## Background
Schools and clubs teach first robotics lessons with kits that pupils aged eight and over build, run and take apart. We are a plastics moulder with our own toolroom and want to sell such a kit. We need a buildable educational robot: a small wheeled figure with a face and two arms. Its parts go back in the box and must serve for other figures too.

## Goals
- Run at 6 V from AA cells (IEC LR6, up to 14.5 mm across and 50.5 mm long), using 1.5 W while driving, for 6 hours a set.
- Drive and steer on desks and smooth floors at 0.15 to 0.3 m/s on fresh cells.
- Have arms that swing out at least 30 degrees by hand and stay where they are put.
- Run stored routines at the press of a button, obey our infrared handset, and accept three sensors with three-pole plugs of 2.54 mm pitch.
- Hold together in play, yet let a pupil part any single joint with 50 N.

## Constraints
- It is stored in a shelf opening: at most 280 mm high, 180 mm wide with the arms hanging, and 160 mm long. Mass at most 500 g.
- It stays upright on a 10 degree slope in any direction. Pupils put it down roughly, so any one point of contact must bear the whole weight.
- A blocked wheel, a reversed cell or a lead in the wrong socket does no harm.
- EN 71-1 and EN 62115 apply. The cells are reached only with a tool, and no fastener of their cover may get lost.
- Volume is 20,000 kits a year. Factory cost is at most 25 euros, without cells.
- Our toolroom normally holds 0.1 mm; anything closer is trimmed tool by tool. Three assemblers leave about 15 minutes a kit.

# The design

## What a desk and a pupil ask of it

I budget 425 g, so the figure weighs 4.2 N. Three cases matter: driving and turning, one foot taking all 4.2 N when the figure is put down, and a pupil holding a wheel still.

## Decisions

**1. Two driven wheels and two sliding toes.** Unequal wheel speeds steer. Suppose a third of the weight rests 115 mm ahead of the axle. Fixed rubber wheels there would resist turning with 1.4 N × 0.8 × 115 mm = 129 N mm. The rear tyres grip with about 1.1 N each at 43.5 mm from the middle, 96 N mm together, so a four-wheeler would not turn. Nylon toes at a friction of 0.3 resist with 48 N mm. A castor would also work, but adds a wheel and a swivel. Each toe is the domed head of an M3.5 nylon screw, which the floor pushes against its ski. With the figure upright they would hang 10 mm over the floor, so it leans 5 degrees forward onto them.

**2. Cells low and in front.** One block of four cells behind the trunk would pull the centre of mass back towards the axle. Two cases of two cells lie on the skis instead. Their 92 g of cells, over 70 mm ahead, move the centre of mass at least 15 mm forward.

**3. A 12 mm grid.** Two cells abreast take 29 mm; with walls the case is 35.2 mm, just under three pitches. At 10 mm, three pitches leave 1 mm for all walls. At 16 mm, a shoulder 14 holes up, the gear three holes above it and the wheel's radius reach 294 mm, over the shelf's 280. Staggered holes between the main ones give half-pitch positions.

**4. Perforated ABS plates and pegged beams.** The figure uses 297 grid squares of plate. In 1 mm steel they weigh about 300 g after piercing; the cells then leave 110 g for everything else. ABS plates are 3 mm thick, with 0.4 mm honeycomb relief on both faces. Beams are 12 mm square, with a peg on two sides of each cell and a hole in each end.

**5. Smooth pegs, 0.04 mm tight.** Screws and nuts would eat the lesson, and snap hooks wear with rebuilding. A 3.84 mm peg in a 3.8 mm hole strains the ABS by about 0.8% and draws at about 40 N. At the tightest fit the strain is 1.2%, all that ABS springs back from, so rebuilding at that fit has to be proven, or the peg made smaller, before release. The price is tools trimmed to 0.02 mm instead of the usual 0.1.

**6. An upright gearmotor in each leg.** Lying along the axle, two 38 mm motor shafts need 76 mm, and only 70 mm lies between the wheels. Upright, each motor fits a case 24 mm wide and 21 mm deep. With a 3 mm plate the depth is two pitches, so the case pegs into the grid. A crown gear turns the drive through the right angle.

**7. A ratio of 48.2 to 1.** The 6,000 rpm motor makes 5,600 rpm on the 5.6 V behind the reverse diode. With 44 mm wheels, 0.3 m/s needs at least 43 to 1. Stages of 10:25, 11:33, 14:30 and 11:33 give 48.2, or 0.27 m/s without load.
- Needed: about 0.5 N of drag × 22 mm, shared by two wheels, is 5.5 N mm each.
- Available: 2.5 N mm × 48.2 × 0.6 is 72 N mm at stall on 6 V, and 39 N mm at the current limit. That is enough to spin the tyres.
- Last mesh: 39 N mm at 8.25 mm radius is 4.7 N on teeth 2.5 mm wide.

A worm would save stages, but a pupil pushing the figure would force its teeth. Gears alternate between acetal and nylon, so no mesh runs like on like. Moulded gears and brushed motors, not bought servos, follow from the cost aim.

**8. Skis held at the heel.** A pin joins each ski to its leg beam. The full 4.2 N on one toe, 90 mm ahead of the beam's edge, makes 378 N mm. The pin holds about 470 N mm new and perhaps half after creep, which is too little. An angle adapter pegged into ski and leg plate adds about 240 new and 120 after creep, and 355 is still too little. So the strip in front of each leg ends in a spur, which bears on the ski 12 mm ahead of the beam. The load's arm shrinks to 78 mm, which makes 328 N mm, and the pin's grows from 6 to 18 mm. Pin and adapter then hold about 1,640 N mm new and 820 after creep. The pin is still drawn by its head, but only once the leg is off its plate and the adapter off the ski.

**9. Arms that are forks on pegs.** The shoulder bar's outermost pegs stand in an arm plate in front and a strip behind. Two pegs at 40 N and 1.9 mm radius give about 0.15 N m of friction. The arm weighs on them with 0.02, so no spring or clamp is needed. The elbows work in the same way.

**10. A battery case that stays put.** The tray stays pegged to its ski. One captive M2 screw frees the lid, which slides 1.6 mm forward and lifts off. Lips keep a reversed cell's flat end off the plus contact. Each case has a 0.75 A resettable fuse at its plus terminal.

**11. One upright controller, with different plugs for motors and batteries.** Motors use JST XH plugs and batteries the larger VH. The two cases are in series, so their plugs may be swapped. Without chopping, two stalled motors draw about 0.7 A, which the 0.75 A fuses let pass, and each turns 2 W into heat, twice its rating. So the bridges are in a DRV8833 driver, which chops at 0.2 V / 1 ohm = 0.2 A whatever the firmware does. A blocked 16 ohm motor then turns 0.64 W into heat, or 0.92 W if the driver trips 20% high. The sensor and programming ports have their supply on the middle pin, where a turned plug still meets it with the same pole. It comes through a 0.1 A resettable fuse, and each signal line has 470 ohm. Battery leads are AWG 22 and held by barbed bushes. Motor leads are AWG 24 and pinched in slots of the gearcase. Their slack hangs between the battery cases.

## Making 20,000 a year

- Plates and strips: ABS in two-plate moulds. One ski or leg plate, turned round, serves both sides.
- Beams: ABS, cored from above and below, with two side cores for the end holes. Their walls have 0.6 degrees of draft.
- Gearcases: ABS, parted at the seam. Slides form the outer half's pegs.
- Gears: moulded acetal and PA6.
- Controller case: moulded polycarbonate, with a smoked, see-through cover.
- Battery contacts: stamped brass, nickel plated.
- Bought: motors, gear pins, screws, inserts, nylon toe screws and nuts, fuses, bridge drivers, infrared receivers, plugs, sockets and switches.

## Factory bench, then school desk

1. The factory builds the gearmotors: pin into the inner half, crown gear, motor, idler, third gear, output gear, outer half, two screws.
2. It fits the battery trays, closes the controller, welds the eyes and stretches the tyres on.
3. The pupil joins back plate and spine plate with a beam, then presses on gearmotors, controller and leg plates.
4. Legs with their skis follow, then the leg strips with their spurs on the skis, battery cases, wheels and plugs.
5. Shoulder bar, head and arms come last.

For service, two screws open a gearmotor and four the controller.

## Check against the brief

- Supply of 6 V: met by four cells of 1.5 V. Cell size: met. Two cells of 14.5 mm take 29 of the tray's 29.4 mm, and a length of 50.5 mm leaves the spring 3.8 of its drawn 4 mm. Power and 6 hours: to be tested. 0.25 A for 6 hours is 1.5 Ah; an alkaline AA should give about 2.
- Speed: 0.27 m/s unloaded and about 0.25 under the estimated drag. Speed and steering are to be tested.
- Arms: met for range, just under 40 degrees outward. Holding after creep is to be tested. A hanging arm must first be swung out about 25 degrees before its hand can go right down, or the hand meets the floor.
- Button, three sensor ports and infrared receiver: provided. The receiver takes a 38 kHz carrier, and the handset's is to be confirmed. The firmware is still to be written and tested.
- Holding together in play: to be tested.
- Parting at 50 N: met at a single peg, with about 40 N, but missed if its fit is 0.02 mm tighter, with about 60. Missed where a piece sits on several, such as the controller on four, unless it is levered off peg by peg. Missed also at the rivet pins, which grip a beam over 3.7 mm against a peg's 1.9 and need about 78 N, and between cap pin and shoulder gear, where 4.4 mm of grip needs about 93 N. The wheels, gripped over 4.5 mm of axle, are to be tested, but likely miss it too: 40 N × 4.5 / 1.9 is 95 N. The kit needs a 5 to 1 lever, and nicks for its tip at pin heads, cases and wheels. A pin drawn by its head leaves both its pieces at once, with up to 6.4 mm of grip or 135 N; at the tightest fit that takes 135 N × 1.5 / 5 = 40 N. A rivet pin's head is only 0.8 mm high at its rim. The shape of a nick there, and a lever tip thin enough for it that still bears the pull, have to be worked out. At the heels the heads lie sunk in the adapters' windows, so a ski can't be parted from its beam until leg and adapter are off. That misses the need too: the window must open to the adapter's edge for the lever, or the buyer be asked whether this order will do.
- Size: met, about 246 mm high, 159 wide with arms hanging and 143 long.
- Mass: not shown. The 425 g is a budget, 75 under the limit; the parts' weights have to be added up from the model and the figure weighed.
- Slope of 10 degrees: to be tested. With the centre of mass estimated 35 mm ahead of the axle and 75 mm up, tipping backward takes 25 degrees, and tipping over the line from a wheel to its toe, 33 mm away, about 24.
- Weight on one point: to be tested. After creep the heel holds about 820 N mm against 328. A fit 0.02 mm looser halves the hold to about 410, which is still enough. The ski then pushes the spur up with 22 N × 12 mm = 270 N mm. The strip's two lowest pegs, down to 10 N each, sit 24 and 12 mm below its middle and hold 360.
- Reversed cell, and motor and battery plugs mixed up: met by lips that stand 0.8 mm proud of the plus contact's dome, by the diode, and by plugs of 2.5 and 3.96 mm pitch. The sensor and programming ports are bare pins without a key, so a motor plug or a turned sensor plug there is to be tested. Blocked wheel: to be tested. The driver's limit keeps the heat to 0.24 A × 0.24 A × 16 ohm = 0.92 W at most. But a motor running at its rated 1 W gives up to 1.25 N mm × 314 rad/s = 0.4 W to its shaft, so only about 0.6 W heats it. A blocked motor thus gets hotter than a rated one, so the sense resistors must grow: 1.5 ohm keeps the heat to 0.16 A × 0.16 A × 16 ohm = 0.41 W, and normally leaves 26 N mm at the wheel against the 5.5 needed. How warm it gets in its closed case is to be tested. There is no slip clutch.
- EN 71-1 and EN 62115: to be tested. Tool access and captive screw: met, as a screw holds the lid and its 2 mm thread can't drop through the lid's 1.7 mm hole.
- Reuse in other figures: the common grid allows it, but rebuilding at the tightest peg fit is to be proven.
- Volume: moulding suits it, but 37 moulds with the lever's are a large outlay, and the peg tools need trimming. Peg rows may still sit up to an estimated 0.17 mm off their holes and must spring in.
- Cost: not costed. Parts, moulds and bench time have to be priced against the 25 euros before release. Moulded gears, brushed motors and shared left and right pieces serve it.
- Bench time: to be tested. Pupils make most of the joints.
- Clearance is about 2.5 mm under the legs and 2 mm at the ski tips, so carpet is out.

The model that follows doesn't have the lever, its nicks or the larger sense resistors yet. They hold up its release, as does the choice still open at the heels.

design.py (build123d, millimetres) builds the pieces and their assembly, and ends with product, the parts list, where each made piece names the folder of its shop programs. Its other words: bodies: what moves as one, the first standing still; joins: how the copies of a body hold; joints: a tree, each at 0 in the pose drawn; stops: copies that meet at the end of a range; couples: gears, screws, belts and cables; rolls: how it runs on the floor; cables: drawn only; order: each copy with the way it comes from, and how far; show: about six seconds of the product at work; along: threaded on before the wire is fixed; yearly: how many are made in a year; spec: the ratings, loads, sizes and flows of such a product; drives: what moves each axis. Part 1 of 3:

FILE: design.py
"""A wheeled figure, pressed together from perforated plates and pegged beams."""
import math
from functools import cache

from build123d import *


# The kit's grid
PITCH = 12
HALF = PITCH / 2
PLATE = 3
HOLE = 3.8
# Pegs, pins and axles are smooth and grip by springing, so the kit can be rebuilt. Their tools are trimmed to hold the fit within 0.02.
# A peg then presses with 8.5 MPa all round, strains its hole by 0.8% (ABS springs back from 1.2%), and takes about 40 N to draw.
GRIP = 0.04  # interference
PEG = HOLE + GRIP
PEG_NOSE = 0.6  # length of its tapered tip
PEG_LENGTH = PLATE - 0.2
AXLE_HOLE = 5.4  # one wider hole in the middle row of each plate
LEAD_IN = 0.3
SEAT_PLAY = 0.1  # of parts that lie in a cradle or slot
DRAFT = 0.6
SLOPE = math.tan(math.radians(DRAFT))
SHUT_OFF = 4  # lean of faces where the halves of a mould slide onto each other
ROOT = 0.6  # radius where a wall meets its floor inside a moulding
STANDING = (Align.CENTER, Align.CENTER, Align.MIN)

# Honeycomb on both faces of a plate
RELIEF = 0.4
RIB = 0.9
RING = 5.6
COMB_HALF_WIDTH = 5
COMB_HALF_SIDE = 2.8
PLATE_CORNER = 0.5

# Beams
BEAM_WALL = 1.2
BEAM_WEB = 1.4
BEAM_RIB = 1.1
DIAMOND = 5.8
DIAMOND_CORNER = 1.5
BUTTRESS = 1.6
NOTCH_WIDTH = 3.4
NOTCH_DEPTH = 1.2
END_HOLE_DEPTH = 5.3
END_BOSS = 6.2  # round the end hole
CORNER_POCKET = (2.4, 1.5)  # two in each end, with a wider one between them

# Pins
SHANK = 8
TIP_RADIUS = 1
CAP_HEAD = (7, 3.5)
RIVET_HEAD = (6, 2.2)
RIVET_RIM = 0.8

# Screw and nut in the tip of each ski: ISO 7045 and ISO 4032, M3.5. The domed head lies below, and slides on the floor.
TOE_SCREW = (3.5, 7)
TOE_THREAD_PITCH = 0.6
TOE_HEAD = (7, 2.6, 6)  # diameter, height, radius of its dome
TOE_NUT = (6, 2.8)  # across flats, height

# Angle adapter under the heel of each ski
ADAPTER = 2 * PITCH
ADAPTER_WALL = 2
ADAPTER_RIB = 1.2
ADAPTER_PEGS = [(HALF, -1.5 * PITCH), (-HALF, -1.5 * PITCH), (0, -PITCH)]
ADAPTER_WINDOW = RIVET_HEAD[0] + 0.8

# Spur at the lower end of each leg strip. It bears on the ski ahead of the beam, so that the heel's pin holds on a longer arm.
SPUR_REACH = PITCH  # ahead of the beam
SPUR = (10, 2, 1.5 * PITCH)  # width, thickness of its sole, height of its cheeks
SPUR_CHEEK = 1.2

# Bent head strip
BEND = 45
NECK_HOLES = 3
CHEEK_HOLES = 6

# Shoulder gear
BIG_MODULE = 1.125
BIG_TEETH = 32
BIG_SHIFT = 0.5
BIG_RIM = 3.6
BIG_RIM_BORE = 31.5
BIG_WEB = 1.8
BIG_HUB = (7.6, 5)
BIG_SLOT = (7, 1.6)
BIG_SLOT_RADIUS = 11
BIG_CLOCKING = 16

# Hand
HAND_HEIGHT = 16.5
HAND_REACH = 19
HAND_RUNNER = 1.5

# Eye
EYE = 16
EYE_BASE = 1.2
EYE_COLLAR = (5.4, 1.5)
EYE_STEP = 0.5  # centres the dome
WELD_RIDGE = 0.3  # melts into the dome's rim
DOME_WALL = 0.9
DOME_SKIRT = 1.4
DOME_HEIGHT = 3.8
DOME_BORE = EYE - 2 * DOME_WALL
PUPIL = (10, 0.5)

# Wheel
TYRE = 44
TYRE_WIDTH = 14.4
TYRE_BORE = 39  # stretched over its seat
TREAD_RIBS = 72
TREAD_DEPTH = 0.5
WHEEL_WIDTH = 17
WHEEL_FLANGE = 42.6
WHEEL_SEAT = 40
WHEEL_WALL = 1.5
WHEEL_HUB = (8.4, 21)
WHEEL_GRIP = 5.3  # of the axle's flats, behind a drafted mouth
WHEEL_HOLES = 8
WHEEL_OUTSIDE = 52  # from the robot's middle

# Gear train, 48 to 1. The output shaft is the origin, X points to the motor, Z outward
MODULE = 0.5
PRESSURE_ANGLE = 20
SHIFT = 0.3
BACKLASH = 0.1
MOTOR_TEETH, CROWN_TEETH = 10, 25
SMALL_TEETH, LARGE_TEETH = 11, 33  # second and last stage
IDLER_TEETH, THIRD_TEETH = 14, 30
CENTRES = MODULE * (SMALL_TEETH + LARGE_TEETH) / 2
CROWN_FACE = (6.1, 7.1)  # inner and outer radius of its teeth
CROWN_LEVELS = (-4.5, -3.3, -2.25, 1.2, 3.6)  # back, tooth root, tooth tip, end of its pinion, end of its hub
IDLER_LEVELS = (-1.6, 0.8, 6.4)  # back, face, end of its pinion
THIRD_LEVELS = (3.8, 5.7, 9.3)  # back, face, end of its pinion
OUTPUT_LEVELS = (-6, 6.6, 9.1, 13, 22)  # inner end, back, face, wheel shoulder, outer end
END_PLAY = 0.2
CROWN_PLAY = 0.05  # the mesh presses the crown gear onto its boss
RUNNING_PLAY = 0.2
GEAR_PLAY = 0.1  # in each bore of the train: the centres open by 0.15 at most, which leaves a contact ratio of 1.2
GEAR_PIN = (2, 20)
PIN_GRIP = 0.03  # the inner half holds the pin upright while the outer one is put on
PIN_SLIP = 0.05  # in the outer half
PIN_FUNNEL = 3
PIN_FLOORS = (-7.8, 12.5)
PIN_BOSS = 4.6
PIN_BUMP = 1.5  # on the outside, over the pin's end
STUB_BOSS = 6.2
IDLER_RECESS = (6.4, 1)  # centres the idler on the boss until the stub is put through it
GATE_RECESS = (2.4, 0.3)  # sinks a gear's gate scar into its web
GATE_RADIUS = 5.2  # outside every thrust face
GEAR_HUB = 4
STUB = 3.6  # at its root
JOURNAL = 5.7
AXLE = 5.4
FLATS = 4
SHAFT_CORE = 2
PINION_LENGTH = 5
PINION_RIB = (0.25, 0.1)  # width and bite of the four ribs in its bore; it is pressed on once, for good
PINION_MOUTH = 0.8

# Motor, size 130
CAN = (20.1, 15.1, 25)  # diameter, across flats, length
NOSE = (6.15, 1.7)
TAIL = (9.9, 2.3)
MOTOR_SHAFT = (2, 9.4, 38)  # diameter, ahead of the can, in all
ARMATURE = (12, 12)  # diameter, length with its winding
TAG = (-6.6, 4.2)  # solder tags on the end cap
MOTOR_FACE = 24.5  # from the output shaft
MOTOR_RPM, MOTOR_STALL, MOTOR_VOLTS, MOTOR_OHMS = 6000, 0.0025, 6, 16  # without load, N m
SENSE_VOLTS, SENSE_OHMS = 0.2, 1  # set the current at which the bridge driver chops

# Gearcase
CASE_DEPTH = 2 * PITCH - PLATE
CASE_BELOW, CASE_ABOVE = CASE_DEPTH / 2, 54  # its lower end is round about the output shaft
CASE_WALL = 1.3
CASE_CORNER = 3
CASE_RIB = 1.2
CRADLES = (28, 45)
SHAFT_WAY = 3.2  # through rib and end wall, for the motor shaft's rear end
CASE_SCREWS = [(22, 7.2), (22, -7.2)]
CASE_DOWELS = [(51.6, 7.5), (51.6, -7.5)]
DOWEL_POST = 4
CASE_DOWEL = (1.8, 2)
CASE_SCREW = (2.2, 19)
SCREW_BOSS = 4.8
SCREW_PILOT = 1.85  # at its mouth
SCREW_CLEARANCE = 2.4
LEAD = 1.3
LEAD_SPACING = LEAD + 0.06
LEAD_HOLE = 1.8
LEAD_EXIT = MOTOR_FACE + CAN[2] + 1.6
LEAD_SLOT = 1.1  # pinches a lead's insulation, so that no pull reaches its solder
LEAD_CLAMP = (45, 3 * LEAD)  # along the case, off its face

# Battery case for two IEC LR6 (AA) cells, 14.5 x 50.5 at most
PACK = (35.2, 67, 18.4)
PACK_CORNER = 3
PACK_SEAM = PACK_CORNER - PACK[2] / 2  # where the lower round begins
PACK_PEGS = [(0, -1.5 * PITCH), (0, 1.5 * PITCH)]
LID_WALL = 1.2
LID_FRAME = 2  # length of the closed rim that hooks over the tray's front
LID_SLIDE = 1.6  # frees the rim
LID_PLAY = 0.2
LID_RIB = (1, 40, 0.9)  # keeps a cell down: width, length, height
CELL = (14.3, 50.3)
CELL_X, CELL_Z = 7.3, -0.3
TRAY_WALL = 1.4
TRAY_FLOOR = -7.6  # its top
TRAY_SIDE = 1  # top of the side walls and of the contacts' slots
TRAY_INSIDE = 29.4
TRAY_FRONT = -PACK[1] / 2 + 0.7
CONTACT = 0.3
CONTACT_HEIGHT = 10
CONTACT_CORNER = 1
CONTACT_DOME = (3.4, 0.5)  # meets a plus pole between the lips, which keep a reversed cell off; or centres a spring
TERMINAL_WIDTH = 11
BRIDGE_WIDTH = 2 * CELL_X + TERMINAL_WIDTH
TERMINAL_EYE = (2.9, 8.6)
TERMINAL_HOLE = 1
LIP = (0.7, 1.3)  # of a dovetail slot: how far it reaches over the contact, and how far it stands before it
SLOT_BACK = 1.4  # bears each edge of a terminal
CATCH = (2, 0.7, 1.8)  # snaps over a contact's top edge: width, overhang, height
CATCH_ARM = 4.2  # width
CATCH_WINDOW = 1.2  # in the floor below it
SPRING = dict(wire=0.5, outer=5.5, active_coils=3.5, free_length=8.5, fitted_length=4)
BAY_FRONT = TRAY_FRONT + TRAY_WALL + CONTACT
BAY_BACK = BAY_FRONT + CONTACT_DOME[1] + CELL[1] + SPRING["fitted_length"]
LID_SCREW = (2, 8)
LID_SCREW_HEAD = 3.5
LID_SCREW_NECK = (1.5, 5)  # runs in a hole of the lid that is narrower than the thread, so the screw stays in the lid
LID_SCREW_Y = BAY_BACK + 3
LID_COLLAR = (4.6, 2.4, 3.1)  # outside, bore, depth of the bore that the undone thread rises into
INSERT = (3, 4)
INSERT_Z = 4.4
LID_BOSS = 6
LID_CORE = (3.4, -2)  # cores the boss from below: diameter, height of its top
PACK_LEAD = 1.7  # AWG 22, the thinnest wire that the contacts of a JST VH plug take
PACK_LEAD_SPACING = PACK_LEAD + 0.06
PACK_LEAD_BEND = 3 * PACK_LEAD  # radius at which the pair parts round the screw's boss
BUSH = (4.6, 5.6, 5.5)  # neck, body, length outside
BUSH_BARB = (5.6, 1)  # inside the case
BUSH_Z = PACK_SEAM + TERMINAL_EYE[1]
BUSH_POST = (10, 5.9)  # width, top
FUSE = (7, 3)  # disc of the resettable fuse
FUSE_LEGS = (5.1, 0.6)  # pitch, diameter
FUSE_AT = (4.1, -6.2)  # behind and below the terminal's eye
FUSE_LAP = 3.4  # of its leg on the terminal's back

# Controller. Its back is the origin, Y points up, Z forward
BOX = (54, 66)
BOX_CORNER = 3
BOX_WALL = 1.4
BOX_SEAM = 6.5
BOX_HEIGHT = 13.5
BOX_PEGS = [(PITCH, -21), (-PITCH, -21), (0, 15), (0, 27)]  # in staggered holes
BOX_RIB = (0.6, 1.2)  # on the sides: proud, wide
BOX_RIBS = (-1, -14)
BOX_SCREWS = [(s * x, y) for x, y in ((21, 27), (8.5, -11)) for s in (1, -1)]
BOX_SCREW = (2.2, 8)
BOX_SCREW_SEAT = 2.2
BOARD = (49, 61, 1.6)
BOARD_CORNER = 1
BOARD_Z = 3.6
BOARD_TOP = BOARD_Z + BOARD[2]
WELL = (44, -16.5, 1.5)  # the cover steps down round the plugs, so that fingers can hold them: width, upper end, corner
SOCKET_ROW = -23.5
SOCKET = (7.4, 5.8, 7)  # JST XH, two poles, for the motors
SOCKET_PITCH = 2.5
SOCKET_OFFSET = -0.5  # of its body from its pins
SOCKET_WALL = 0.8
SOCKETS = [(s * 16.5, SOCKET_ROW) for s in (1, -1)]
PLUG_TOP = 9.8
INLET = (7.9, 6.8, 3.2)  # JST VH, two poles, for the battery cases: their plugs are too large for any other socket
INLET_PITCH = 3.96
INLET_OFFSET = -1.4  # of its body from its pins
INLET_PIN = (1.3, 10.9)
INLET_LOCK = (5.4, 1.7, 9.4)
INLETS = [(s * 5.5, SOCKET_ROW) for s in (1, -1)]
INLET_PLUG_TOP = 16.5
PORT_PITCH = 2.54  # pin headers of three poles
PORT_PIN = (0.64, 8.5)
SENSOR_PORTS = [(x, -10) for x in (14.4, 18, 21.6)]
PROGRAM_PORT = (19.5, 14)
PORTS = [*SENSOR_PORTS, PROGRAM_PORT]
RECEIVER_AT = (-18, -1)  # for an infrared remote control, beside the face
RECEIVER_WINDOW = 4.5
RECEIVER = (5, 7, 4.8)  # lying on its back: width, length, height with its lens
RECEIVER_LENS = 2.2  # radius
RECEIVER_LEG = 0.5
SWITCH = (6.6, 12.8, 6.4)
SWITCH_AT = (13, 12)
SWITCH_PITCH = 4.7
SWITCH_DRILL = 1.3
SWITCH_TRAVEL = 2.2
KNOB = 3.8
BUTTON = (6, 3.6)
BUTTON_AT = (19.5, 0.5)
BUTTON_LEGS = (6.5, 4.5)
BUTTON_CAP = 6
BUTTON_TRAVEL = 0.3

# The figure, measured from the middle of the wheel axis
LEG_X = 1.5 * PITCH
FRONT = -CASE_DEPTH / 2 - PLATE  # face of the leg plates
BACK = CASE_DEPTH / 2  # face of the back plates
SKI_TOP = -HALF
SKI_HOLES = 9
BACK_HOLES = 8  # the back plate ends level with the skis, and leaves the gap between the legs open
TOE_Y = FRONT - (SKI_HOLES - 0.5) * PITCH
SHOULDER_X, SHOULDER_Z = 4 * PITCH, 14 * PITCH
NECK_Z = SHOULDER_Z - PITCH
ELBOW = -9 * PITCH
FOREARM = ELBOW - PITCH
ELBOW_Y = PLATE - 1.5 * PITCH  # the pair of pegs that the forearm turns on
WRIST = -9 * PITCH + PLATE
SIDES = (1, -1)  # the robot's left, its right
ARM_SPREAD = {1: 22.5, -1: 18.5}


def steps(count):
    """Places of count holes in a row, about its middle."""
    return [(k - (count - 1) / 2) * PITCH for k in range(count)]


def polar(radius, degrees):
    return radius * math.cos(math.radians(degrees)), radius * math.sin(math.radians(degrees))


def involute(angle):
    return math.tan(angle) - angle


def tooth_angle(module, teeth, shift, radius):
    """Half the angle that a tooth spans at this radius, in radians."""
    pressure, pitch = math.radians(PRESSURE_ANGLE), module * teeth / 2
    thickness = module * (math.pi / 2 + 2 * shift * math.tan(pressure)) - BACKLASH / 2
    return thickness / 2 / pitch + involute(pressure) - involute(math.acos(min(1, pitch * math.cos(pressure) / radius)))


def gear_outline(module, teeth, shift=0, turn=0, level=0):
    """Involute spur teeth, the first one at the angle turn."""
    pitch = module * teeth / 2
    root, tip = pitch - (1.25 - shift) * module, pitch + (1 + shift) * module
    foot = max(root, pitch * math.cos(math.radians(PRESSURE_ANGLE)))
    flank = [(r, math.degrees(tooth_angle(module, teeth, shift, r))) for r in (foot, (foot + tip) / 2, tip)]
    rise, fall = ([polar(r, side * a) for r, a in flank] for side in SIDES)
    with BuildSketch() as tooth:
        with BuildLine():
            ThreePointArc(*rise)
            Line(rise[-1], fall[-1])
            ThreePointArc(*fall)
            Polyline(fall[0], polar(root - module / 2, -flank[0][1]), polar(root - module / 2, flank[0][1]), rise[0])
        make_face()
    with BuildSketch(Plane.XY.offset(level)) as outline:
        Circle(root)
        with PolarLocations(0, teeth, turn):
            add(tooth.sketch)
    return outline.sketch


def stud(diameter, length):
    """A plain round along Z with its lead-in."""
    with BuildPart() as part:
        with BuildSketch():
            Circle(diameter / 2)
        extrude(amount=length)
        chamfer(part.edges().sort_by(Axis.Z)[-1], LEAD_IN)
    return part.part


def lead_in(bore):
    """The countersink at the mouth of a bore that runs up from z = 0."""
    with BuildPart() as part:
        Cone(bore / 2 + LEAD_IN, bore / 2 - LEAD_IN, 2 * LEAD_IN, align=STANDING)
    return part.part


@cache
def peg(sunk=0):
    """The kit's peg along Z, longer by what is sunk into a drafted wall."""
    length = PEG_LENGTH + sunk
    with BuildPart() as part:
        with BuildSketch(Plane.XZ):
            Polygon((0, 0), (PEG / 2, 0), (PEG / 2, length - PEG_NOSE), (PEG / 2 - LEAD_IN, length), (0, length), align=None)
        revolve(axis=Axis.Z)
    return part.part


def mouths(part):
    """The rims of the kit's holes in this piece."""
    return [edge for edge in part.edges().filter_by(GeomType.CIRCLE) if math.isclose(edge.radius, HOLE / 2)]


def lying_at(part, level):
    """The edges of this piece that lie flat at this height."""
    return [edge for edge in part.edges() if all(math.isclose(edge.position_at(t).Z, level, abs_tol=1e-4) for t in (0, 0.5, 1))]


# Plates and strips

@cache
def comb():
    """The six-sided rib round one hole, its points along Y."""
    corners = [(0, HALF), (-COMB_HALF_WIDTH, COMB_HALF_SIDE), (-COMB_HALF_WIDTH, -COMB_HALF_SIDE)]
    with BuildSketch() as cell:
        Polygon(*corners, *[(-x, -y) for x, y in corners], align=None)
    with BuildSketch() as rib:
        add(offset(cell.sketch, RIB / 2, kind=Kind.INTERSECTION, mode=Mode.PRIVATE))
        add(offset(cell.sketch, -RIB / 2, kind=Kind.INTERSECTION, mode=Mode.PRIVATE), mode=Mode.SUBTRACT)
    return rib.sketch


def perforated(outline, combs, holes, axle_holes):
    """A plate of this outline, with the honeycomb sunk into both faces and a ring round each hole."""
    with BuildSketch() as pockets:
        add(outline)
        offset(amount=-RIB, kind=Kind.INTERSECTION)
        with Locations(*combs):
            add(comb(), mode=Mode.SUBTRACT)
        with Locations(*holes):
            Circle(RING / 2, mode=Mode.SUBTRACT)
        with Locations(*axle_holes):
            Circle(AXLE_HOLE / 2 + RIB, mode=Mode.SUBTRACT)
    open_pockets = [face for face in pockets.faces() if face.area > RIB ** 2]
    with BuildPart() as part:
        with BuildSketch() as blank:
            add(outline)
            fillet(blank.vertices(), PLATE_CORNER)
            with Locations(*holes):
                Circle(HOLE / 2, mode=Mode.SUBTRACT)
            with Locations(*axle_holes):
                Circle(AXLE_HOLE / 2, mode=Mode.SUBTRACT)
        extrude(amount=PLATE / 2, both=True)
        chamfer(mouths(part), LEAD_IN)
        sunk = [Pos(0, 0, side * PLATE / 2 - RELIEF) * face for side in SIDES for face in open_pockets]
        extrude(sunk, 2 * RELIEF, dir=(0, 0, 1), mode=Mode.SUBTRACT)
    return part.part


def plate(columns, rows):
    """Main holes on the grid and staggered ones between them; the rows run along Y."""
    main = [(x, y) for x in steps(columns) for y in steps(rows)]
    staggered = [(x, y) for x in steps(columns - 1) for y in steps(rows - 1)]
    axle = (steps(columns)[0], steps(rows)[rows // 2])
    with BuildSketch() as outline:
        Rectangle(columns * PITCH, rows * PITCH)
    return perforated(outline.sketch, main, [h for h in main + staggered if h != axle], [axle])


def make_back_plate():
    return plate(5, BACK_HOLES)


def make_spine_plate():
    return plate(3, 7)


def make_face_plate():
    return plate(3, 9)


def make_arm_plate():
    return plate(2, 13)


def make_ski():
    return plate(2, SKI_HOLES)


def make_leg_plate():
    return plate(2, 7)


def make_forearm_plate():
    return plate(2, 5)


def make_arm_strip():
    return plate(1, 13)


def make_forearm_strip():
    return plate(1, 7)


def make_leg_strip():
    """Its spur points forward. The underside leans, so that it leaves the mould and the spur's tip bears on the ski."""
    (width, sole, height), above = SPUR, (Align.CENTER, Align.MIN)
    end, tip = -2.5 * PITCH, SPUR_REACH - PLATE / 2
    with BuildPart() as part:
        add(plate(1, 5))
        with BuildSketch():
            with Locations((0, end - LEAD_IN)):
                Rectangle(width, sole + LEAD_IN, align=above)
                with GridLocations(width - SPUR_CHEEK, 0, 2, 1):
                    Rectangle(SPUR_CHEEK, height + LEAD_IN, align=above)
        extrude(amount=tip, taper=DRAFT)
        with BuildSketch(Plane.YZ):
            Polygon((end - PLATE, -PLATE), (end + (tip + PLATE) * SLOPE, -PLATE), (end - PLATE * SLOPE, tip + PLATE), (end - PLATE, tip + PLATE), align=None)
            Polygon((end + 2 * sole, tip), (end + height, PLATE / 2 + LEAD_IN), (end + height, tip), align=None)
        extrude(amount=PITCH, both=True, mode=Mode.SUBTRACT)
    return part.part


def make_waist_strip():
    return plate(1, 3)


def make_bent_strip():
    """The origin is the hole in the bend; the short leg runs along X."""
    down = 180 + BEND
    neck = [(k * PITCH, 0) for k in range(1, NECK_HOLES + 1)]
    cheek = [polar(k * PITCH, down) for k in range(1, CHEEK_HOLES + 1)]
    neck_end, cheek_end = (NECK_HOLES + 0.5) * PITCH, Vector(polar((CHEEK_HOLES + 0.5) * PITCH, down))
    across, mitre = Vector(polar(HALF, down - 90)), HALF * math.tan(math.radians(BEND / 2))
    with BuildSketch() as outline:
        Polygon((neck_end, -HALF), (neck_end, HALF), (-mitre, HALF), cheek_end + across, cheek_end - across, (mitre, -HALF), align=None)
    combs = [Location(p, 90) for p in neck] + [Location(p, down + 90) for p in cheek]
    return perforated(outline.sketch, combs, neck + cheek, [(0, 0)])


# Beams and pins

def beam(cells):
    """Along X: a peg to each side in every cell, a diamond boss between cells, a hole in each end."""
    length, bosses = cells * PITCH, [(x, 0) for x in steps(cells - 1)]
    with BuildPart() as part:
        with BuildSketch():
            Rectangle(length, PITCH)
        extrude(amount=HALF, taper=DRAFT)
        with BuildSketch(Plane.XY.offset(HALF)):
            Rectangle(length - 2 * BEAM_WALL, PITCH - 2 * BEAM_WALL)
            with Locations(*bosses):
                RectangleRounded(DIAMOND, DIAMOND, DIAMOND_CORNER, rotation=45, mode=Mode.SUBTRACT)
                Rectangle(BEAM_RIB, PITCH, mode=Mode.SUBTRACT)
            with GridLocations(length - 2 * BEAM_WALL, 0, 2, 1):
                Rectangle(2 * (CORNER_POCKET[0] + BEAM_RIB), PITCH, mode=Mode.SUBTRACT)
            with GridLocations(length - 2 * BEAM_WALL - CORNER_POCKET[0], 0, 2, 1):
                Rectangle(CORNER_POCKET[0], PITCH - 2 * BEAM_WALL)
                with GridLocations(0, PITCH - 2 * (BEAM_WALL + CORNER_POCKET[1]) - BEAM_RIB, 1, 2):
                    Rectangle(CORNER_POCKET[0], BEAM_RIB, mode=Mode.SUBTRACT)
            if cells > 2:
                with GridLocations(PITCH, PITCH - 2 * BEAM_WALL, cells - 2, 2):
                    Rectangle(BEAM_RIB, 2 * BUTTRESS, mode=Mode.SUBTRACT)
        extrude(amount=BEAM_WEB / 2 - HALF, taper=DRAFT, mode=Mode.SUBTRACT)
        fillet(lying_at(part, BEAM_WEB / 2), ROOT)
        with BuildSketch(Plane.XY.offset(HALF)):
            with Locations(*[(x, s * HALF) for x, _ in bosses for s in SIDES]):
                Rectangle(NOTCH_WIDTH, 2 * BEAM_WALL + 1)
            with GridLocations(length, 0, 2, 1):
                Rectangle(2 * BEAM_WALL + 1, NOTCH_WIDTH)
        extrude(amount=-NOTCH_DEPTH, mode=Mode.SUBTRACT)
        with Locations(*bosses):
            Cone(HOLE / 2, HOLE / 2 + HALF * SLOPE, HALF, align=STANDING, mode=Mode.SUBTRACT)
        mirror(about=Plane.XY)
        ends = [Plane((s * length / 2, 0, 0), z_dir=(-s, 0, 0)) for s in SIDES]
        with BuildSketch(*[end.offset(BEAM_WALL / 2) for end in ends]):
            Circle(END_BOSS / 2)
        extrude(amount=END_HOLE_DEPTH + BEAM_WALL / 2)
        with Locations(*[end.reverse() for end in ends]):
            CounterSinkHole(HOLE / 2, HOLE / 2 + LEAD_IN, END_HOLE_DEPTH, 90)
        with Locations(*[Plane((x, s * (HALF - LEAD_IN), 0), z_dir=(0, s, 0)) for x in steps(cells) for s in SIDES]):
            add(peg(LEAD_IN))
    return part.part


def make_shoulder_bar():
    return beam(9)


def make_long_beam():
    return beam(5)


def make_middle_beam():
    return beam(3)


def make_elbow_beam():
    return beam(2)


def shank():
    """Of every pin: it points down from z = 0, where the head stands."""
    with BuildPart() as part:
        with BuildSketch():
            Circle(PEG / 2)
        extrude(amount=-SHANK)
        fillet(part.edges().sort_by(Axis.Z)[0], TIP_RADIUS)
    return part.part


def make_cap_pin():
    with BuildPart() as part:
        with BuildSketch():
            Circle(CAP_HEAD[0] / 2)
        extrude(amount=CAP_HEAD[1], taper=2)
        fillet(part.edges().sort_by(Axis.Z)[-1], 0.6)
        add(shank())
    return part.part


def make_rivet_pin():
    radius, height = RIVET_HEAD[0] / 2, RIVET_HEAD[1]
    with BuildPart() as part:
        with BuildSketch(Plane.XZ):
            with BuildLine():
                Polyline((0, height), (0, 0), (radius, 0), (radius, RIVET_RIM))
                TangentArc((0, height), (radius, RIVET_RIM), tangent=(1, 0))
            make_face()
        revolve(axis=Axis.Z)
        add(shank())
    return part.part


def make_toe_screw():
    """Pan head with a cross recess; the head is the ski's skid."""
    (diameter, length), (head, height, dome) = TOE_SCREW, TOE_HEAD
    rim = height - dome + math.sqrt(dome ** 2 - (head / 2) ** 2)
    with BuildPart() as part:
        with BuildSketch(Plane.XZ):
            with BuildLine():
                Polyline((0, height), (0, -length), (diameter / 2 - LEAD_IN, -length), (diameter / 2, LEAD_IN - length), (diameter / 2, 0), (head / 2, 0), (head / 2, rim))
                TangentArc((0, height), (head / 2, rim), tangent=(1, 0))
            make_face()
        revolve(axis=Axis.Z)
        with BuildSketch(Plane.XY.offset(height)):
            Rectangle(diameter, diameter / 5, rotation=45)
            Rectangle(diameter / 5, diameter, rotation=45)
        extrude(amount=-height / 2, mode=Mode.SUBTRACT)
    return part.part


def make_toe_nut():
    flats, height = TOE_NUT
    bore, face, bevel = TOE_SCREW[0] / 2, flats / 2 - SEAT_PLAY, math.tan(math.radians(30))
    with BuildPart() as part:
        with BuildSketch():
            RegularPolygon(flats / 2, 6, major_radius=False)
        extrude(amount=height)
        with BuildSketch(Plane.XZ):
            Polygon((bore, 0), (face, 0), (face + 1, bevel), (face + 1, height - bevel), (face, height), (bore + LEAD_IN, height), (bore, height - LEAD_IN), align=None)
        revolve(axis=Axis.Z, mode=Mode.INTERSECT)
    return part.part


def make_angle_adapter():
    """Two pegs at z = 0 point back into the leg plate, three up into the ski, whose heel it holds against the leg's beam."""
    behind = (Align.CENTER, Align.MAX)
    with BuildPart() as part:
        with BuildSketch():
            Rectangle(ADAPTER, ADAPTER_WALL, align=behind)
            with GridLocations((ADAPTER - ADAPTER_RIB) / 2, 0, 3, 1):
                Rectangle(ADAPTER_RIB, ADAPTER, align=behind)
        extrude(amount=-HALF, taper=DRAFT)
        with BuildSketch(Plane.YZ):
            Polygon((-ADAPTER, -RELIEF), (-ADAPTER, -HALF), (-2 * ADAPTER_WALL, -HALF), align=None)
        extrude(amount=ADAPTER, both=True, mode=Mode.SUBTRACT)
        with BuildSketch():
            Rectangle(ADAPTER, ADAPTER, align=behind)
            with Locations(*[(x, -HALF) for x in steps(2)]):
                Circle(ADAPTER_WINDOW / 2, mode=Mode.SUBTRACT)
        extrude(amount=PLATE, taper=DRAFT)
        with Locations(*[(x, y, PLATE) for x, y in ADAPTER_PEGS]):
            add(peg())
        with Locations(*[Plane((x, -LEAD_IN, 0), z_dir=(0, 1, 0)) for x in steps(2)]):
            add(peg(LEAD_IN))
    return part.part


# Ornaments

def make_shoulder_gear():
    with BuildPart() as part:
        extrude(gear_outline(BIG_MODULE, BIG_TEETH, BIG_SHIFT), BIG_RIM / 2, both=True)
        with BuildSketch(Plane.XY.offset(BIG_WEB / 2), Plane.XY.offset(-BIG_RIM / 2)):
            Circle(BIG_RIM_BORE / 2)
            with PolarLocations(PITCH / 2, 4):
                Rectangle(PITCH, RIB + 0.2, mode=Mode.SUBTRACT)
            with PolarLocations(PITCH, 8):
                Circle(RING / 2, mode=Mode.SUBTRACT)
            with PolarLocations(BIG_SLOT_RADIUS + RIB, 4, 45):
                SlotOverall(BIG_SLOT[0] + 4 * RIB, BIG_SLOT[1] + 2 * RIB, mode=Mode.SUBTRACT)
        extrude(amount=(BIG_RIM - BIG_WEB) / 2, mode=Mode.SUBTRACT)
        Cylinder(BIG_HUB[0] / 2, BIG_HUB[1])
        with BuildSketch():
            Circle(HOLE / 2)
            with PolarLocations(PITCH, 8):
                Circle(HOLE / 2)
            with PolarLocations(BIG_SLOT_RADIUS, 4, 45):
                SlotOverall(*BIG_SLOT)
        extrude(amount=BIG_HUB[1], both=True, mode=Mode.SUBTRACT)
        chamfer([edge for edge in mouths(part) if edge.arc_center.length < HOLE], LEAD_IN)
    return part.part


def make_hand():
    """An angle: its front stands on z = 0 round the pin, its sole runs back under the beam."""
    sole = HAND_HEIGHT - PITCH
    with BuildPart() as part:
        with BuildSketch():
            with Locations((0, HALF - HAND_HEIGHT / 2)):
                Rectangle(PITCH, HAND_HEIGHT)
        extrude(amount=PLATE, taper=DRAFT)
        chamfer(part.edges().group_by(Axis.Z)[-1], LEAD_IN)
        with BuildSketch():
            with Locations((0, -HALF - sole / 2)):
                Rectangle(PITCH, sole)
        extrude(amount=PLATE - HAND_REACH, taper=DRAFT)
        for reach in (PLATE, PLATE - HAND_REACH):
            with BuildSketch():
                with Locations((0, HALF - HAND_HEIGHT)):
                    Rectangle(PITCH - 2 * HAND_RUNNER - 1, 2 * HAND_RUNNER)
            extrude(amount=reach, taper=-DRAFT, mode=Mode.SUBTRACT)
        with Locations((0, 0, PLATE)):
            CounterSinkHole(HOLE / 2, HOLE / 2 + LEAD_IN, PLATE, 90)
        with BuildSketch(Plane.XZ):
            with Locations((0, -PITCH)):
                Circle(HOLE / 2)
        extrude(amount=HAND_HEIGHT, mode=Mode.SUBTRACT)
    return part.part


def make_eye_base():
    """The dome's seat is z = 0."""
    with BuildPart() as part:
        with BuildSketch():
            Circle(EYE / 2)
        extrude(amount=-EYE_BASE)
        with BuildSketch():
            Circle((DOME_BORE - RUNNING_PLAY) / 2)
        extrude(amount=EYE_STEP)
        with BuildSketch(Plane.XZ):
            with Locations(((EYE - DOME_WALL) / 2, 0)):
                Triangle(a=WELD_RIDGE, B=60, C=60, align=(Align.CENTER, Align.MIN))
        revolve(axis=Axis.Z)
        with BuildSketch(Plane.XY.offset(-EYE_BASE)):
            Circle(EYE_COLLAR[0] / 2)
        extrude(amount=-EYE_COLLAR[1])
        with Locations(Plane((0, 0, -EYE_BASE - EYE_COLLAR[1]), z_dir=(0, 0, -1))):
            add(peg())
    return part.part


def make_eye_dome():
    outer, inner = EYE / 2, DOME_BORE / 2
    with BuildPart() as part:
        with BuildSketch(Plane.XZ):
            with BuildLine():
                Polyline((inner, DOME_SKIRT), (inner, 0), (outer, 0), (outer, DOME_SKIRT + DOME_WALL / 2))
                TangentArc((0, DOME_HEIGHT), (outer, DOME_SKIRT + DOME_WALL / 2), tangent=(1, 0))
                TangentArc((0, DOME_HEIGHT - DOME_WALL), (inner, DOME_SKIRT), tangent=(1, 0))
                Line((0, DOME_HEIGHT), (0, DOME_HEIGHT - DOME_WALL))
            make_face()
        revolve(axis=Axis.Z)
    return part.part


def make_pupil():
    with BuildPart() as part:
        with BuildSketch():
            Circle(PUPIL[0] / 2)
        extrude(amount=PUPIL[1])
    return part.part


# Wheel

def flatted(diameter, flats, level):
    """A round section with two flats."""
    with BuildSketch(Plane.XY.offset(level)) as section:
        Circle(diameter / 2)
        Rectangle(diameter, flats, mode=Mode.INTERSECT)
    return section.sketch


def make_wheel():
    """The outer face is z = 0; the rim and the hub reach down from it."""
    flange, seat, lip = WHEEL_FLANGE / 2, WHEEL_SEAT / 2, (WHEEL_WIDTH - TYRE_WIDTH) / 2
    inside, hub, keyed = seat - WHEEL_WALL, WHEEL_HUB[0] / 2, OUTPUT_LEVELS[4] - OUTPUT_LEVELS[3] + 0.5
    with BuildPart() as part:
        with BuildSketch(Plane.XZ):
            Polygon((0, 0), (0, -WHEEL_HUB[1]), (hub - WHEEL_HUB[1] * SLOPE, -WHEEL_HUB[1]), (hub, -WHEEL_WALL), (inside, -WHEEL_WALL),
                    (inside + WHEEL_WIDTH * SLOPE, -WHEEL_WIDTH), (flange, -WHEEL_WIDTH), (flange, lip - 0.2 - WHEEL_WIDTH), (seat, lip - WHEEL_WIDTH),
                    (seat, -lip), (flange, 0.2 - lip), (flange, -LEAD_IN), (flange - LEAD_IN, 0), align=None)
        revolve(axis=Axis.Z)
        with BuildSketch(Plane.XY.offset(-WHEEL_WALL)):
            with PolarLocations((hub + inside) / 2, 4, 180 / WHEEL_HOLES):
                Rectangle(inside - hub + 1.4, CASE_RIB)
        extrude(amount=-WHEEL_WIDTH / 2, taper=DRAFT)
        fillet(lying_at(part, -WHEEL_WALL), ROOT)
        with BuildSketch():
            with PolarLocations(PITCH, WHEEL_HOLES):
                Circle(HOLE / 2)
        extrude(amount=-WHEEL_WALL, mode=Mode.SUBTRACT)
        with BuildSketch():
            Circle(FLATS / 2 - 0.1)
        extrude(amount=keyed - WHEEL_HUB[1], taper=DRAFT, mode=Mode.SUBTRACT)
        extrude(flatted(AXLE, FLATS, keyed - WHEEL_HUB[1]), -WHEEL_GRIP, mode=Mode.SUBTRACT)
        extrude(flatted(AXLE + RUNNING_PLAY, FLATS + RUNNING_PLAY, keyed - WHEEL_GRIP - WHEEL_HUB[1]), WHEEL_GRIP - keyed, taper=-DRAFT, mode=Mode.SUBTRACT)
    return part.part


def make_tyre():
    with BuildPart() as part:
        with BuildSketch():
            Circle(TYRE / 2)
            Circle(TYRE_BORE / 2, mode=Mode.SUBTRACT)
            with PolarLocations(TYRE / 2, TREAD_RIBS, 180 / TREAD_RIBS):
                Circle(TREAD_DEPTH, mode=Mode.SUBTRACT)
        extrude(amount=TYRE_WIDTH / 2, both=True)
    return part.part


# Gearmotor, all of it

def case_section(inset):
    """The gearcase's outline at its seam, set in by this much."""
    with BuildSketch() as section:
        Rectangle(CASE_ABOVE - inset, CASE_DEPTH - 2 * inset, align=(Align.MIN, Align.CENTER))
        fillet(vertices().group_by(Axis.X)[-1], CASE_CORNER - inset)
        Circle(CASE_BELOW - inset)
    return section.sketch


def case_room():
    """The hollow of a gearcase half, from the seam at z = 0."""
    with BuildPart() as part:
        extrude(case_section(CASE_WALL), PITCH - CASE_WALL, taper=DRAFT)
        fillet(part.edges().group_by(Axis.Z)[-1], ROOT)
    return part.part


def gearcase_half():
    """What both halves share: shell, motor cradle and bosses for screws and dowels."""
    roof, across = Plane.XY.offset(PITCH - CASE_WALL), CASE_DEPTH - CASE_WALL
    depth, lean = PITCH - CASE_WALL, (PITCH - CASE_WALL) * SLOPE
    with BuildPart() as part:
        extrude(case_section(0), PITCH, taper=DRAFT)
        fillet(part.edges().group_by(Axis.Z)[-1], 1)
        add(case_room(), mode=Mode.SUBTRACT)
        with BuildSketch(roof):
            with Locations(*[(x, 0) for x in CRADLES], (MOTOR_FACE - CASE_RIB / 2 - lean, 0)):
                Rectangle(CASE_RIB + 2 * lean, across)
            with Locations((CASE_ABOVE - CASE_WALL, 0)):
                Rectangle(2 * (CASE_ABOVE - CASE_WALL - MOTOR_FACE - CAN[2] - TAIL[1] - END_PLAY), CASE_RIB + 2 * lean)
        extrude(amount=-depth, taper=DRAFT)
        with BuildSketch(Plane.YZ.offset(MOTOR_FACE)):
            Circle((CAN[0] + SEAT_PLAY) / 2)
            Trapezoid(CAN[1] + 0.2, CAN[0], 90 - DRAFT, align=(Align.CENTER, Align.MIN), mode=Mode.INTERSECT)
        extrude(amount=CAN[2], mode=Mode.SUBTRACT)
        with BuildSketch(Plane.YZ.offset(MOTOR_FACE)):
            Circle((NOSE[0] + SEAT_PLAY) / 2)
        extrude(amount=-2 * CASE_RIB, mode=Mode.SUBTRACT)
        with BuildSketch(Plane.YZ.offset(CASE_ABOVE)):
            Circle(SHAFT_WAY / 2)
        extrude(amount=MOTOR_FACE + CAN[2] - CASE_ABOVE, mode=Mode.SUBTRACT)
        with BuildSketch(roof):
            with Locations(*CASE_SCREWS):
                Circle(SCREW_BOSS / 2 + lean)
            with Locations(*CASE_DOWELS):
                Circle(DOWEL_POST / 2)
        extrude(amount=-depth, taper=DRAFT)
    return part.part


def make_inner_gearcase():
    """Lies below the seam in the gearmotor, so its heights are the levels with their sign changed."""
    roof, crown_seat, idler_seat = PITCH - CASE_WALL, CROWN_PLAY - CROWN_LEVELS[0], END_PLAY - IDLER_LEVELS[0] - IDLER_RECESS[1]
    bore = GEAR_PIN[0] - PIN_GRIP
    with BuildPart() as part:
        add(gearcase_half())
        for x, diameter, height in ((0, STUB_BOSS, idler_seat), (CENTRES, PIN_BOSS, crown_seat)):
            with BuildSketch(Plane((x, 0, roof))):
                Circle(diameter / 2)
            extrude(amount=height - roof, taper=DRAFT)
        with BuildSketch(Plane.XY.offset(roof)):
            Circle((STUB + GEAR_PLAY) / 2 - (roof + OUTPUT_LEVELS[1]) * SLOPE)
        extrude(amount=-roof, taper=-DRAFT, mode=Mode.SUBTRACT)
        with Locations((0, 0, idler_seat)):
            add(lead_in(STUB + GEAR_PLAY), mode=Mode.SUBTRACT)
        with Locations(Plane((CENTRES, 0, crown_seat), z_dir=(0, 0, -1))):
            CounterSinkHole(bore / 2, bore / 2 + LEAD_IN, -PIN_FLOORS[0] - crown_seat, 90)
            Hole(bore / 3, roof - crown_seat)
        with BuildSketch(Plane((LEAD_CLAMP[0], 0, PITCH))):
            Rectangle(CASE_RIB, 2 * (TAG[1] + 2))
        extrude(amount=LEAD_CLAMP[1] + LEAD, taper=DRAFT)
        with BuildSketch(Plane((LEAD_CLAMP[0], 0, PITCH + LEAD_CLAMP[1] - LEAD))):
            with GridLocations(0, 2 * TAG[1], 1, 2):
                Rectangle(2 * CASE_RIB, LEAD_SLOT)
        extrude(amount=2 * LEAD, mode=Mode.SUBTRACT)
        with BuildSketch(Plane.XY.offset(PITCH)):
            with Locations(*CASE_DOWELS):
                Circle(CASE_DOWEL[0] / 2 + 0.1)
        extrude(amount=CASE_WALL - PITCH, taper=DRAFT, mode=Mode.SUBTRACT)
        with BuildSketch():
            with Locations(*CASE_SCREWS):
                Circle(SCREW_CLEARANCE / 2)
        extrude(amount=PITCH, taper=-DRAFT, mode=Mode.SUBTRACT)
        with BuildSketch(Plane.XY.offset(roof)):
            with Locations(*[(LEAD_EXIT, s * TAG[1]) for s in SIDES]):
                Circle(LEAD_HOLE / 2)
        extrude(amount=CASE_WALL, mode=Mode.SUBTRACT)
        with Locations(*[Plane((x, y, 0), z_dir=(0, 0, -1)) for x, y in CASE_DOWELS]):
            add(stud(*CASE_DOWEL))
    return part.part


CASE_PEGS = [Plane((x, s * (CASE_DEPTH / 2 - LEAD_IN), HALF), z_dir=(0, s, 0)) for x in (0, PITCH) for s in SIDES]


def make_outer_gearcase():
    roof = PITCH - CASE_WALL
    with BuildPart() as part:
        add(gearcase_half())
        for x, diameter, level in ((0, JOURNAL + 2.8, OUTPUT_LEVELS[2]), (CENTRES, PIN_BOSS, THIRD_LEVELS[2])):
            with BuildSketch(Plane((x, 0, roof))):
                Circle(diameter / 2)
            extrude(amount=level + END_PLAY - roof, taper=DRAFT)
        with Locations((0, 0, PITCH)):
            Hole((JOURNAL + GEAR_PLAY) / 2, HALF)
        chamfer([edge for edge in part.edges().filter_by(GeomType.CIRCLE) if math.isclose(edge.radius, (JOURNAL + GEAR_PLAY) / 2)], LEAD_IN)
        with BuildSketch(Plane((CENTRES, 0, PITCH))):
            Circle(PIN_BOSS / 2)
        extrude(amount=PIN_BUMP, taper=10)
        with Locations(Plane((CENTRES, 0, THIRD_LEVELS[2] + END_PLAY), z_dir=(0, 0, -1))):
            CounterSinkHole((GEAR_PIN[0] + PIN_SLIP) / 2, PIN_FUNNEL / 2, PIN_FLOORS[1] - THIRD_LEVELS[2] - END_PLAY, 90)
        with BuildSketch():
            with Locations(*CASE_SCREWS):
                Circle(SCREW_PILOT / 2)
            with Locations(*CASE_DOWELS):
                Circle((CASE_DOWEL[0] + RUNNING_PLAY) / 2)
        extrude(amount=roof, taper=DRAFT, mode=Mode.SUBTRACT)
        with Locations(*CASE_PEGS):
            add(peg(LEAD_IN))
    return part.part


def make_pinion():
    with BuildPart() as part:
        extrude(gear_outline(MODULE, MOTOR_TEETH, SHIFT), PINION_LENGTH)
        with BuildSketch():
            Circle((MOTOR_SHAFT[0] + SEAT_PLAY) / 2)
            with PolarLocations(MOTOR_SHAFT[0] / 2, 4, 45):
                Rectangle(MOTOR_SHAFT[0] / 2, PINION_RIB[0], mode=Mode.SUBTRACT)
            Circle(MOTOR_SHAFT[0] / 2 - PINION_RIB[1])
        extrude(amount=PINION_LENGTH, mode=Mode.SUBTRACT)
        Cone(MOTOR_SHAFT[0] / 2 + 2 * PINION_RIB[1], MOTOR_SHAFT[0] / 2 - 2 * PINION_RIB[1], PINION_MOUTH, align=STANDING, mode=Mode.SUBTRACT)
    return part.part


def crown_section(radius):
    """A crown tooth at this radius is the rack tooth that rolls with the pinion there."""
    root, tip = CROWN_LEVELS[1:3]
    rolling = radius * MOTOR_TEETH / CROWN_TEETH
    slope = math.tan(math.acos(MODULE * MOTOR_TEETH / 2 * math.cos(math.radians(PRESSURE_ANGLE)) / rolling))
    space = rolling * (math.pi / MOTOR_TEETH - tooth_angle(MODULE, MOTOR_TEETH, SHIFT, rolling)) - BACKLASH / 2
    at_root, at_tip = (space - (level + rolling) * slope for level in (root, tip))
    with BuildSketch(Plane.YZ.offset(radius)) as section:
        Polygon((-at_root, root), (at_root, root), (at_tip, tip), (-at_tip, tip), align=None)
    return section.sketch


def gate_recess(back):
    """In the web of a gear whose back lies at this level."""
    with BuildPart() as part:
        with BuildSketch(Plane((GATE_RADIUS, 0, back))):
            Circle(GATE_RECESS[0] / 2)
        extrude(amount=GATE_RECESS[1], taper=30)
    return part.part


def make_crown_gear():
    back, root, _, end, hub = CROWN_LEVELS
    with BuildPart() as tooth:
        loft([crown_section(radius) for radius in CROWN_FACE], ruled=True)
    with BuildPart() as part:
        with BuildSketch(Plane.XY.offset(back)):
            Circle(CROWN_FACE[1] + 0.2)
        extrude(amount=root - back)
        with PolarLocations(0, CROWN_TEETH, 180 / CROWN_TEETH):
            add(tooth.part)
        extrude(gear_outline(MODULE, SMALL_TEETH, SHIFT, level=root), end - root)
        with BuildSketch(Plane.XY.offset(end)):
            Circle(GEAR_HUB / 2)
        extrude(amount=hub - end)
        with Locations(Plane((0, 0, back), z_dir=(0, 0, -1))):
            CounterSinkHole((GEAR_PIN[0] + GEAR_PLAY) / 2, (GEAR_PIN[0] + GEAR_PLAY) / 2 + LEAD_IN, hub - back, 90)
        add(gate_recess(back), mode=Mode.SUBTRACT)
    return part.part


def make_idler_gear():
    back, face, end = IDLER_LEVELS
    with BuildPart() as part:
        extrude(gear_outline(MODULE, LARGE_TEETH, -SHIFT, level=back), face - back)
        extrude(gear_outline(MODULE, IDLER_TEETH, SHIFT, level=face), end - face)
        with BuildSketch(Plane.XY.offset(end)):
            Circle((STUB + GEAR_PLAY) / 2)
        extrude(amount=back - end, taper=DRAFT, mode=Mode.SUBTRACT)
        with Locations(Plane((0, 0, end), z_dir=(0, 0, -1))):
            add(lead_in(STUB + GEAR_PLAY), mode=Mode.SUBTRACT)
        with BuildSketch(Plane.XY.offset(back)):
            Circle(IDLER_RECESS[0] / 2)
        extrude(amount=IDLER_RECESS[1], mode=Mode.SUBTRACT)
        add(gate_recess(back), mode=Mode.SUBTRACT)
    return part.part


def make_third_gear():
    back, face, end = THIRD_LEVELS
    with BuildPart() as part:
        extrude(gear_outline(MODULE, THIRD_TEETH, -SHIFT, 180 / THIRD_TEETH, back), face - back)
        extrude(gear_outline(MODULE, SMALL_TEETH, SHIFT, level=face), end - face)
        with Locations(Plane((0, 0, back), z_dir=(0, 0, -1))):
            CounterSinkHole((GEAR_PIN[0] + GEAR_PLAY) / 2, (GEAR_PIN[0] + GEAR_PLAY) / 2 + LEAD_IN, end - back, 90)
        add(gate_recess(back), mode=Mode.SUBTRACT)
    return part.part


def make_output_gear():
    """Gear and axle in one: the idler runs on its stub, the wheel sits on its flats."""
    inner, back, face, shoulder, outer = OUTPUT_LEVELS
    with BuildPart() as part:
        extrude(gear_outline(MODULE, LARGE_TEETH, -SHIFT, level=back), face - back)
        with BuildSketch(Plane.XY.offset(back)):
            Circle(STUB / 2)
        extrude(amount=inner - back, taper=DRAFT)
        with BuildSketch(Plane.XY.offset(face)):
            Circle(JOURNAL / 2)
        extrude(amount=shoulder - face, taper=DRAFT)
        section = flatted(AXLE + GRIP, FLATS + GRIP, outer - WHEEL_GRIP)
        extrude(section, shoulder - outer + WHEEL_GRIP, taper=-DRAFT)
        extrude(section, WHEEL_GRIP)
        chamfer(part.edges().group_by(Axis.Z)[-1] + part.edges().group_by(Axis.Z)[0], LEAD_IN)
        with BuildSketch(Plane.XY.offset(outer)):
            Circle(SHAFT_CORE / 2)
        extrude(amount=face + 1 - outer, taper=DRAFT, mode=Mode.SUBTRACT)
    return part.part


def make_motor_can():
    """The front face is z = 0."""
    with BuildPart() as part:
        extrude(flatted(CAN[0], CAN[1], 0), -CAN[2])
        Cylinder(NOSE[0] / 2, NOSE[1], align=STANDING)
        with BuildSketch(Plane.XY.offset(-CAN[2])):
            Circle(TAIL[0] / 2)
            with Locations(*[(TAG[0], s * TAG[1]) for s in SIDES]):
                Rectangle(2, 0.4)
        extrude(amount=-TAIL[1])
        with BuildSketch(Plane.XY.offset(NOSE[1])):
            Circle(MOTOR_SHAFT[0] / 2 + 0.02)
        extrude(amount=-NOSE[1] - CAN[2] - TAIL[1], mode=Mode.SUBTRACT)
        with Locations((0, 0, -CAN[2] / 2)):
            Cylinder(ARMATURE[0] / 2 + 0.3, ARMATURE[1] + RUNNING_PLAY, mode=Mode.SUBTRACT)
    return part.part


def make_motor_rotor():
    with BuildPart() as part:
        with Locations((0, 0, MOTOR_SHAFT[1] - MOTOR_SHAFT[2])):
            add(stud(MOTOR_SHAFT[0], MOTOR_SHAFT[2]))
        with Locations((0, 0, -CAN[2] / 2)):
            Cylinder(ARMATURE[0] / 2, ARMATURE[1])
    return part.part


def make_capacitor():
    """A ceramic disc whose legs reach the motor's tags."""
    with BuildPart() as part:
        Cylinder(2, 2)
        fillet(part.edges().filter_by(GeomType.CIRCLE), 0.7)
        with BuildSketch(Plane.XZ):
            with Locations((0.8, 0)):
                Circle(0.25)
        extrude(amount=TAG[1] - 0.2, both=True)
    return part.part


def make_gear_pin():
    with BuildPart() as part:
        Cylinder(GEAR_PIN[0] / 2, GEAR_PIN[1], align=STANDING)
        chamfer(part.edges().filter_by(GeomType.CIRCLE), 0.2)
    return part.part


def tapping_screw(diameter, length):
    """Pan head with a cross recess, for plastics."""
    head, height = 1.9 * diameter, 0.83 * diameter
    with BuildPart() as part:
        with BuildSketch(Plane.XZ):
            Polygon((0, -length), (0.2, -length), (diameter / 2, 0.8 * diameter - length), (diameter / 2, 0), (head / 2, 0),
                    (head / 2, 0.55 * height), (head / 3, height), (0, height), align=None)
        revolve(axis=Axis.Z)
        with BuildSketch(Plane.XY.offset(height)):
            Rectangle(diameter, diameter / 4)
            Rectangle(diameter / 4, diameter)
        extrude(amount=-height / 2, mode=Mode.SUBTRACT)
    return part.part


# Battery case: its middle is the origin, its rim faces -Y. The tray stays on the ski with contacts, fuse and leads.
# For new cells the screw is undone, and the lid is slid forward off the tray's front and lifted away.
SEAM = Plane.XY.offset(PACK_SEAM)
TO_FRONT, TO_BACK = (Align.CENTER, Align.MAX), (Align.CENTER, Align.MIN)
MOUTH = (PACK[0] - 2 * LID_WALL, PACK[2] - 2 * LID_WALL, PACK_CORNER - LID_WALL)
CONTACT_TOP = PACK_SEAM + CONTACT_HEIGHT
CATCH_Z = CONTACT_TOP + SEAT_PLAY
# Each catch stands on the plane of a contact's back, its Y toward the cells.
CATCHES = [Location((0, BAY_FRONT - CONTACT)), *[Location((s * CELL_X, BAY_BACK + CONTACT), 180) for s in SIDES]]


def lid_body(inset, front):
    """Above the seam: the lid's outside or, set in by its wall, its hollow, from this y to the back."""
    with BuildPart() as part:
        with BuildSketch(SEAM):
            with Locations((0, front)):
                Rectangle(PACK[0] - 2 * inset, PACK[1] / 2 - inset - front, align=TO_BACK)
        extrude(amount=PACK[2] / 2 - inset - PACK_SEAM, taper=DRAFT)
        fillet([edge for edge in part.edges() if edge.center().Z > PACK_SEAM + 1 and edge.center().Y > front + 1], PACK_CORNER - inset)
    return part.part


def lid_notch():
    """In the lid's back, round the post of the leads."""
    with BuildPart() as part:
        with BuildSketch(SEAM):
            with Locations((0, PACK[1] / 2 - LID_WALL / 2)):
                Rectangle(BUSH_POST[0] + 2 * LID_PLAY, 3 * LID_WALL)
        extrude(amount=BUSH_POST[1] + SEAT_PLAY - PACK_SEAM, taper=SHUT_OFF)
    return part.part


def make_battery_lid():
    width, length, height = PACK
    neck = LID_SCREW_NECK[0] + RUNNING_PLAY
    with BuildPart() as part:
        add(lid_body(0, -length / 2))
        add(lid_body(LID_WALL, -length), mode=Mode.SUBTRACT)
        add(lid_notch(), mode=Mode.SUBTRACT)
        with BuildSketch(Plane.XZ.offset(length / 2)):
            RectangleRounded(width, height, PACK_CORNER)
            RectangleRounded(*MOUTH, mode=Mode.SUBTRACT)
            with Locations((0, PACK_SEAM)):
                Rectangle(width, height, align=TO_FRONT, mode=Mode.INTERSECT)
        extrude(amount=-LID_FRAME)
        with BuildSketch(Plane((0, (BAY_FRONT + BAY_BACK) / 2, MOUTH[1] / 2))):
            with GridLocations(2 * CELL_X, 0, 2, 1):
                Rectangle(*LID_RIB[:2])
        extrude(amount=-LID_RIB[2])
        with BuildSketch(Plane((0, LID_SCREW_Y, MOUTH[1] / 2))):
            Circle(LID_COLLAR[0] / 2)
        extrude(amount=INSERT_Z - MOUTH[1] / 2, taper=DRAFT)
        with BuildSketch(Plane((0, LID_SCREW_Y, INSERT_Z))):
            Circle(LID_COLLAR[1] / 2)
        extrude(amount=LID_COLLAR[2], taper=DRAFT, mode=Mode.SUBTRACT)
        with Locations((0, LID_SCREW_Y, height / 2)):
            CounterSinkHole(neck / 2, LID_SCREW_HEAD / 2, height / 2, 90)
    return part.part


def tray_room():
    """What of the tray's hollow lies below the seam."""
    front = BAY_FRONT + LIP[1]
    with BuildPart() as part:
        with BuildSketch(SEAM):
            with Locations((0, front)):
                Rectangle(TRAY_INSIDE, PACK[1] / 2 - TRAY_WALL - front, align=TO_BACK)
            chamfer(vertices().group_by(Axis.Y)[-1], TRAY_WALL)
        extrude(amount=TRAY_FLOOR - PACK_SEAM)
        fillet(part.edges().group_by(Axis.Z)[0], ROOT)
    return part.part

def catch_window():
    """From the underside of a catch down through the floor. Its back follows the catch's arm; its three free sides lean more."""
    bottom = -PACK[2] / 2
    flare = (CATCH_Z - bottom) * math.tan(math.radians(SHUT_OFF))
    with BuildPart() as part:
        with BuildSketch(Plane((0, -(CATCH_Z - TRAY_FLOOR) * SLOPE, CATCH_Z))):
            Rectangle(CATCH[0], CATCH_WINDOW, align=TO_BACK)
        with BuildSketch(Plane((0, -(CATCH_Z - TRAY_FLOOR + CATCH_Z - bottom) * SLOPE, bottom))):
            Rectangle(CATCH[0] + 2 * flare, CATCH_WINDOW + flare + (CATCH_Z - bottom) * SLOPE, align=TO_BACK)
        loft(ruled=True)
    return part.part


def dovetail(width):
    """The slot of a contact this wide, whose back lies on y = 0."""
    edge = width / 2 + SEAT_PLAY
    side = [(edge, 0), (edge, CONTACT), (edge - LIP[0], CONTACT + LIP[0]), (edge - LIP[0], 2 * LIP[1])]
    with BuildSketch() as slot:
        Polygon(*side, *[(-x, y) for x, y in side[::-1]], align=None)
    return slot.sketch
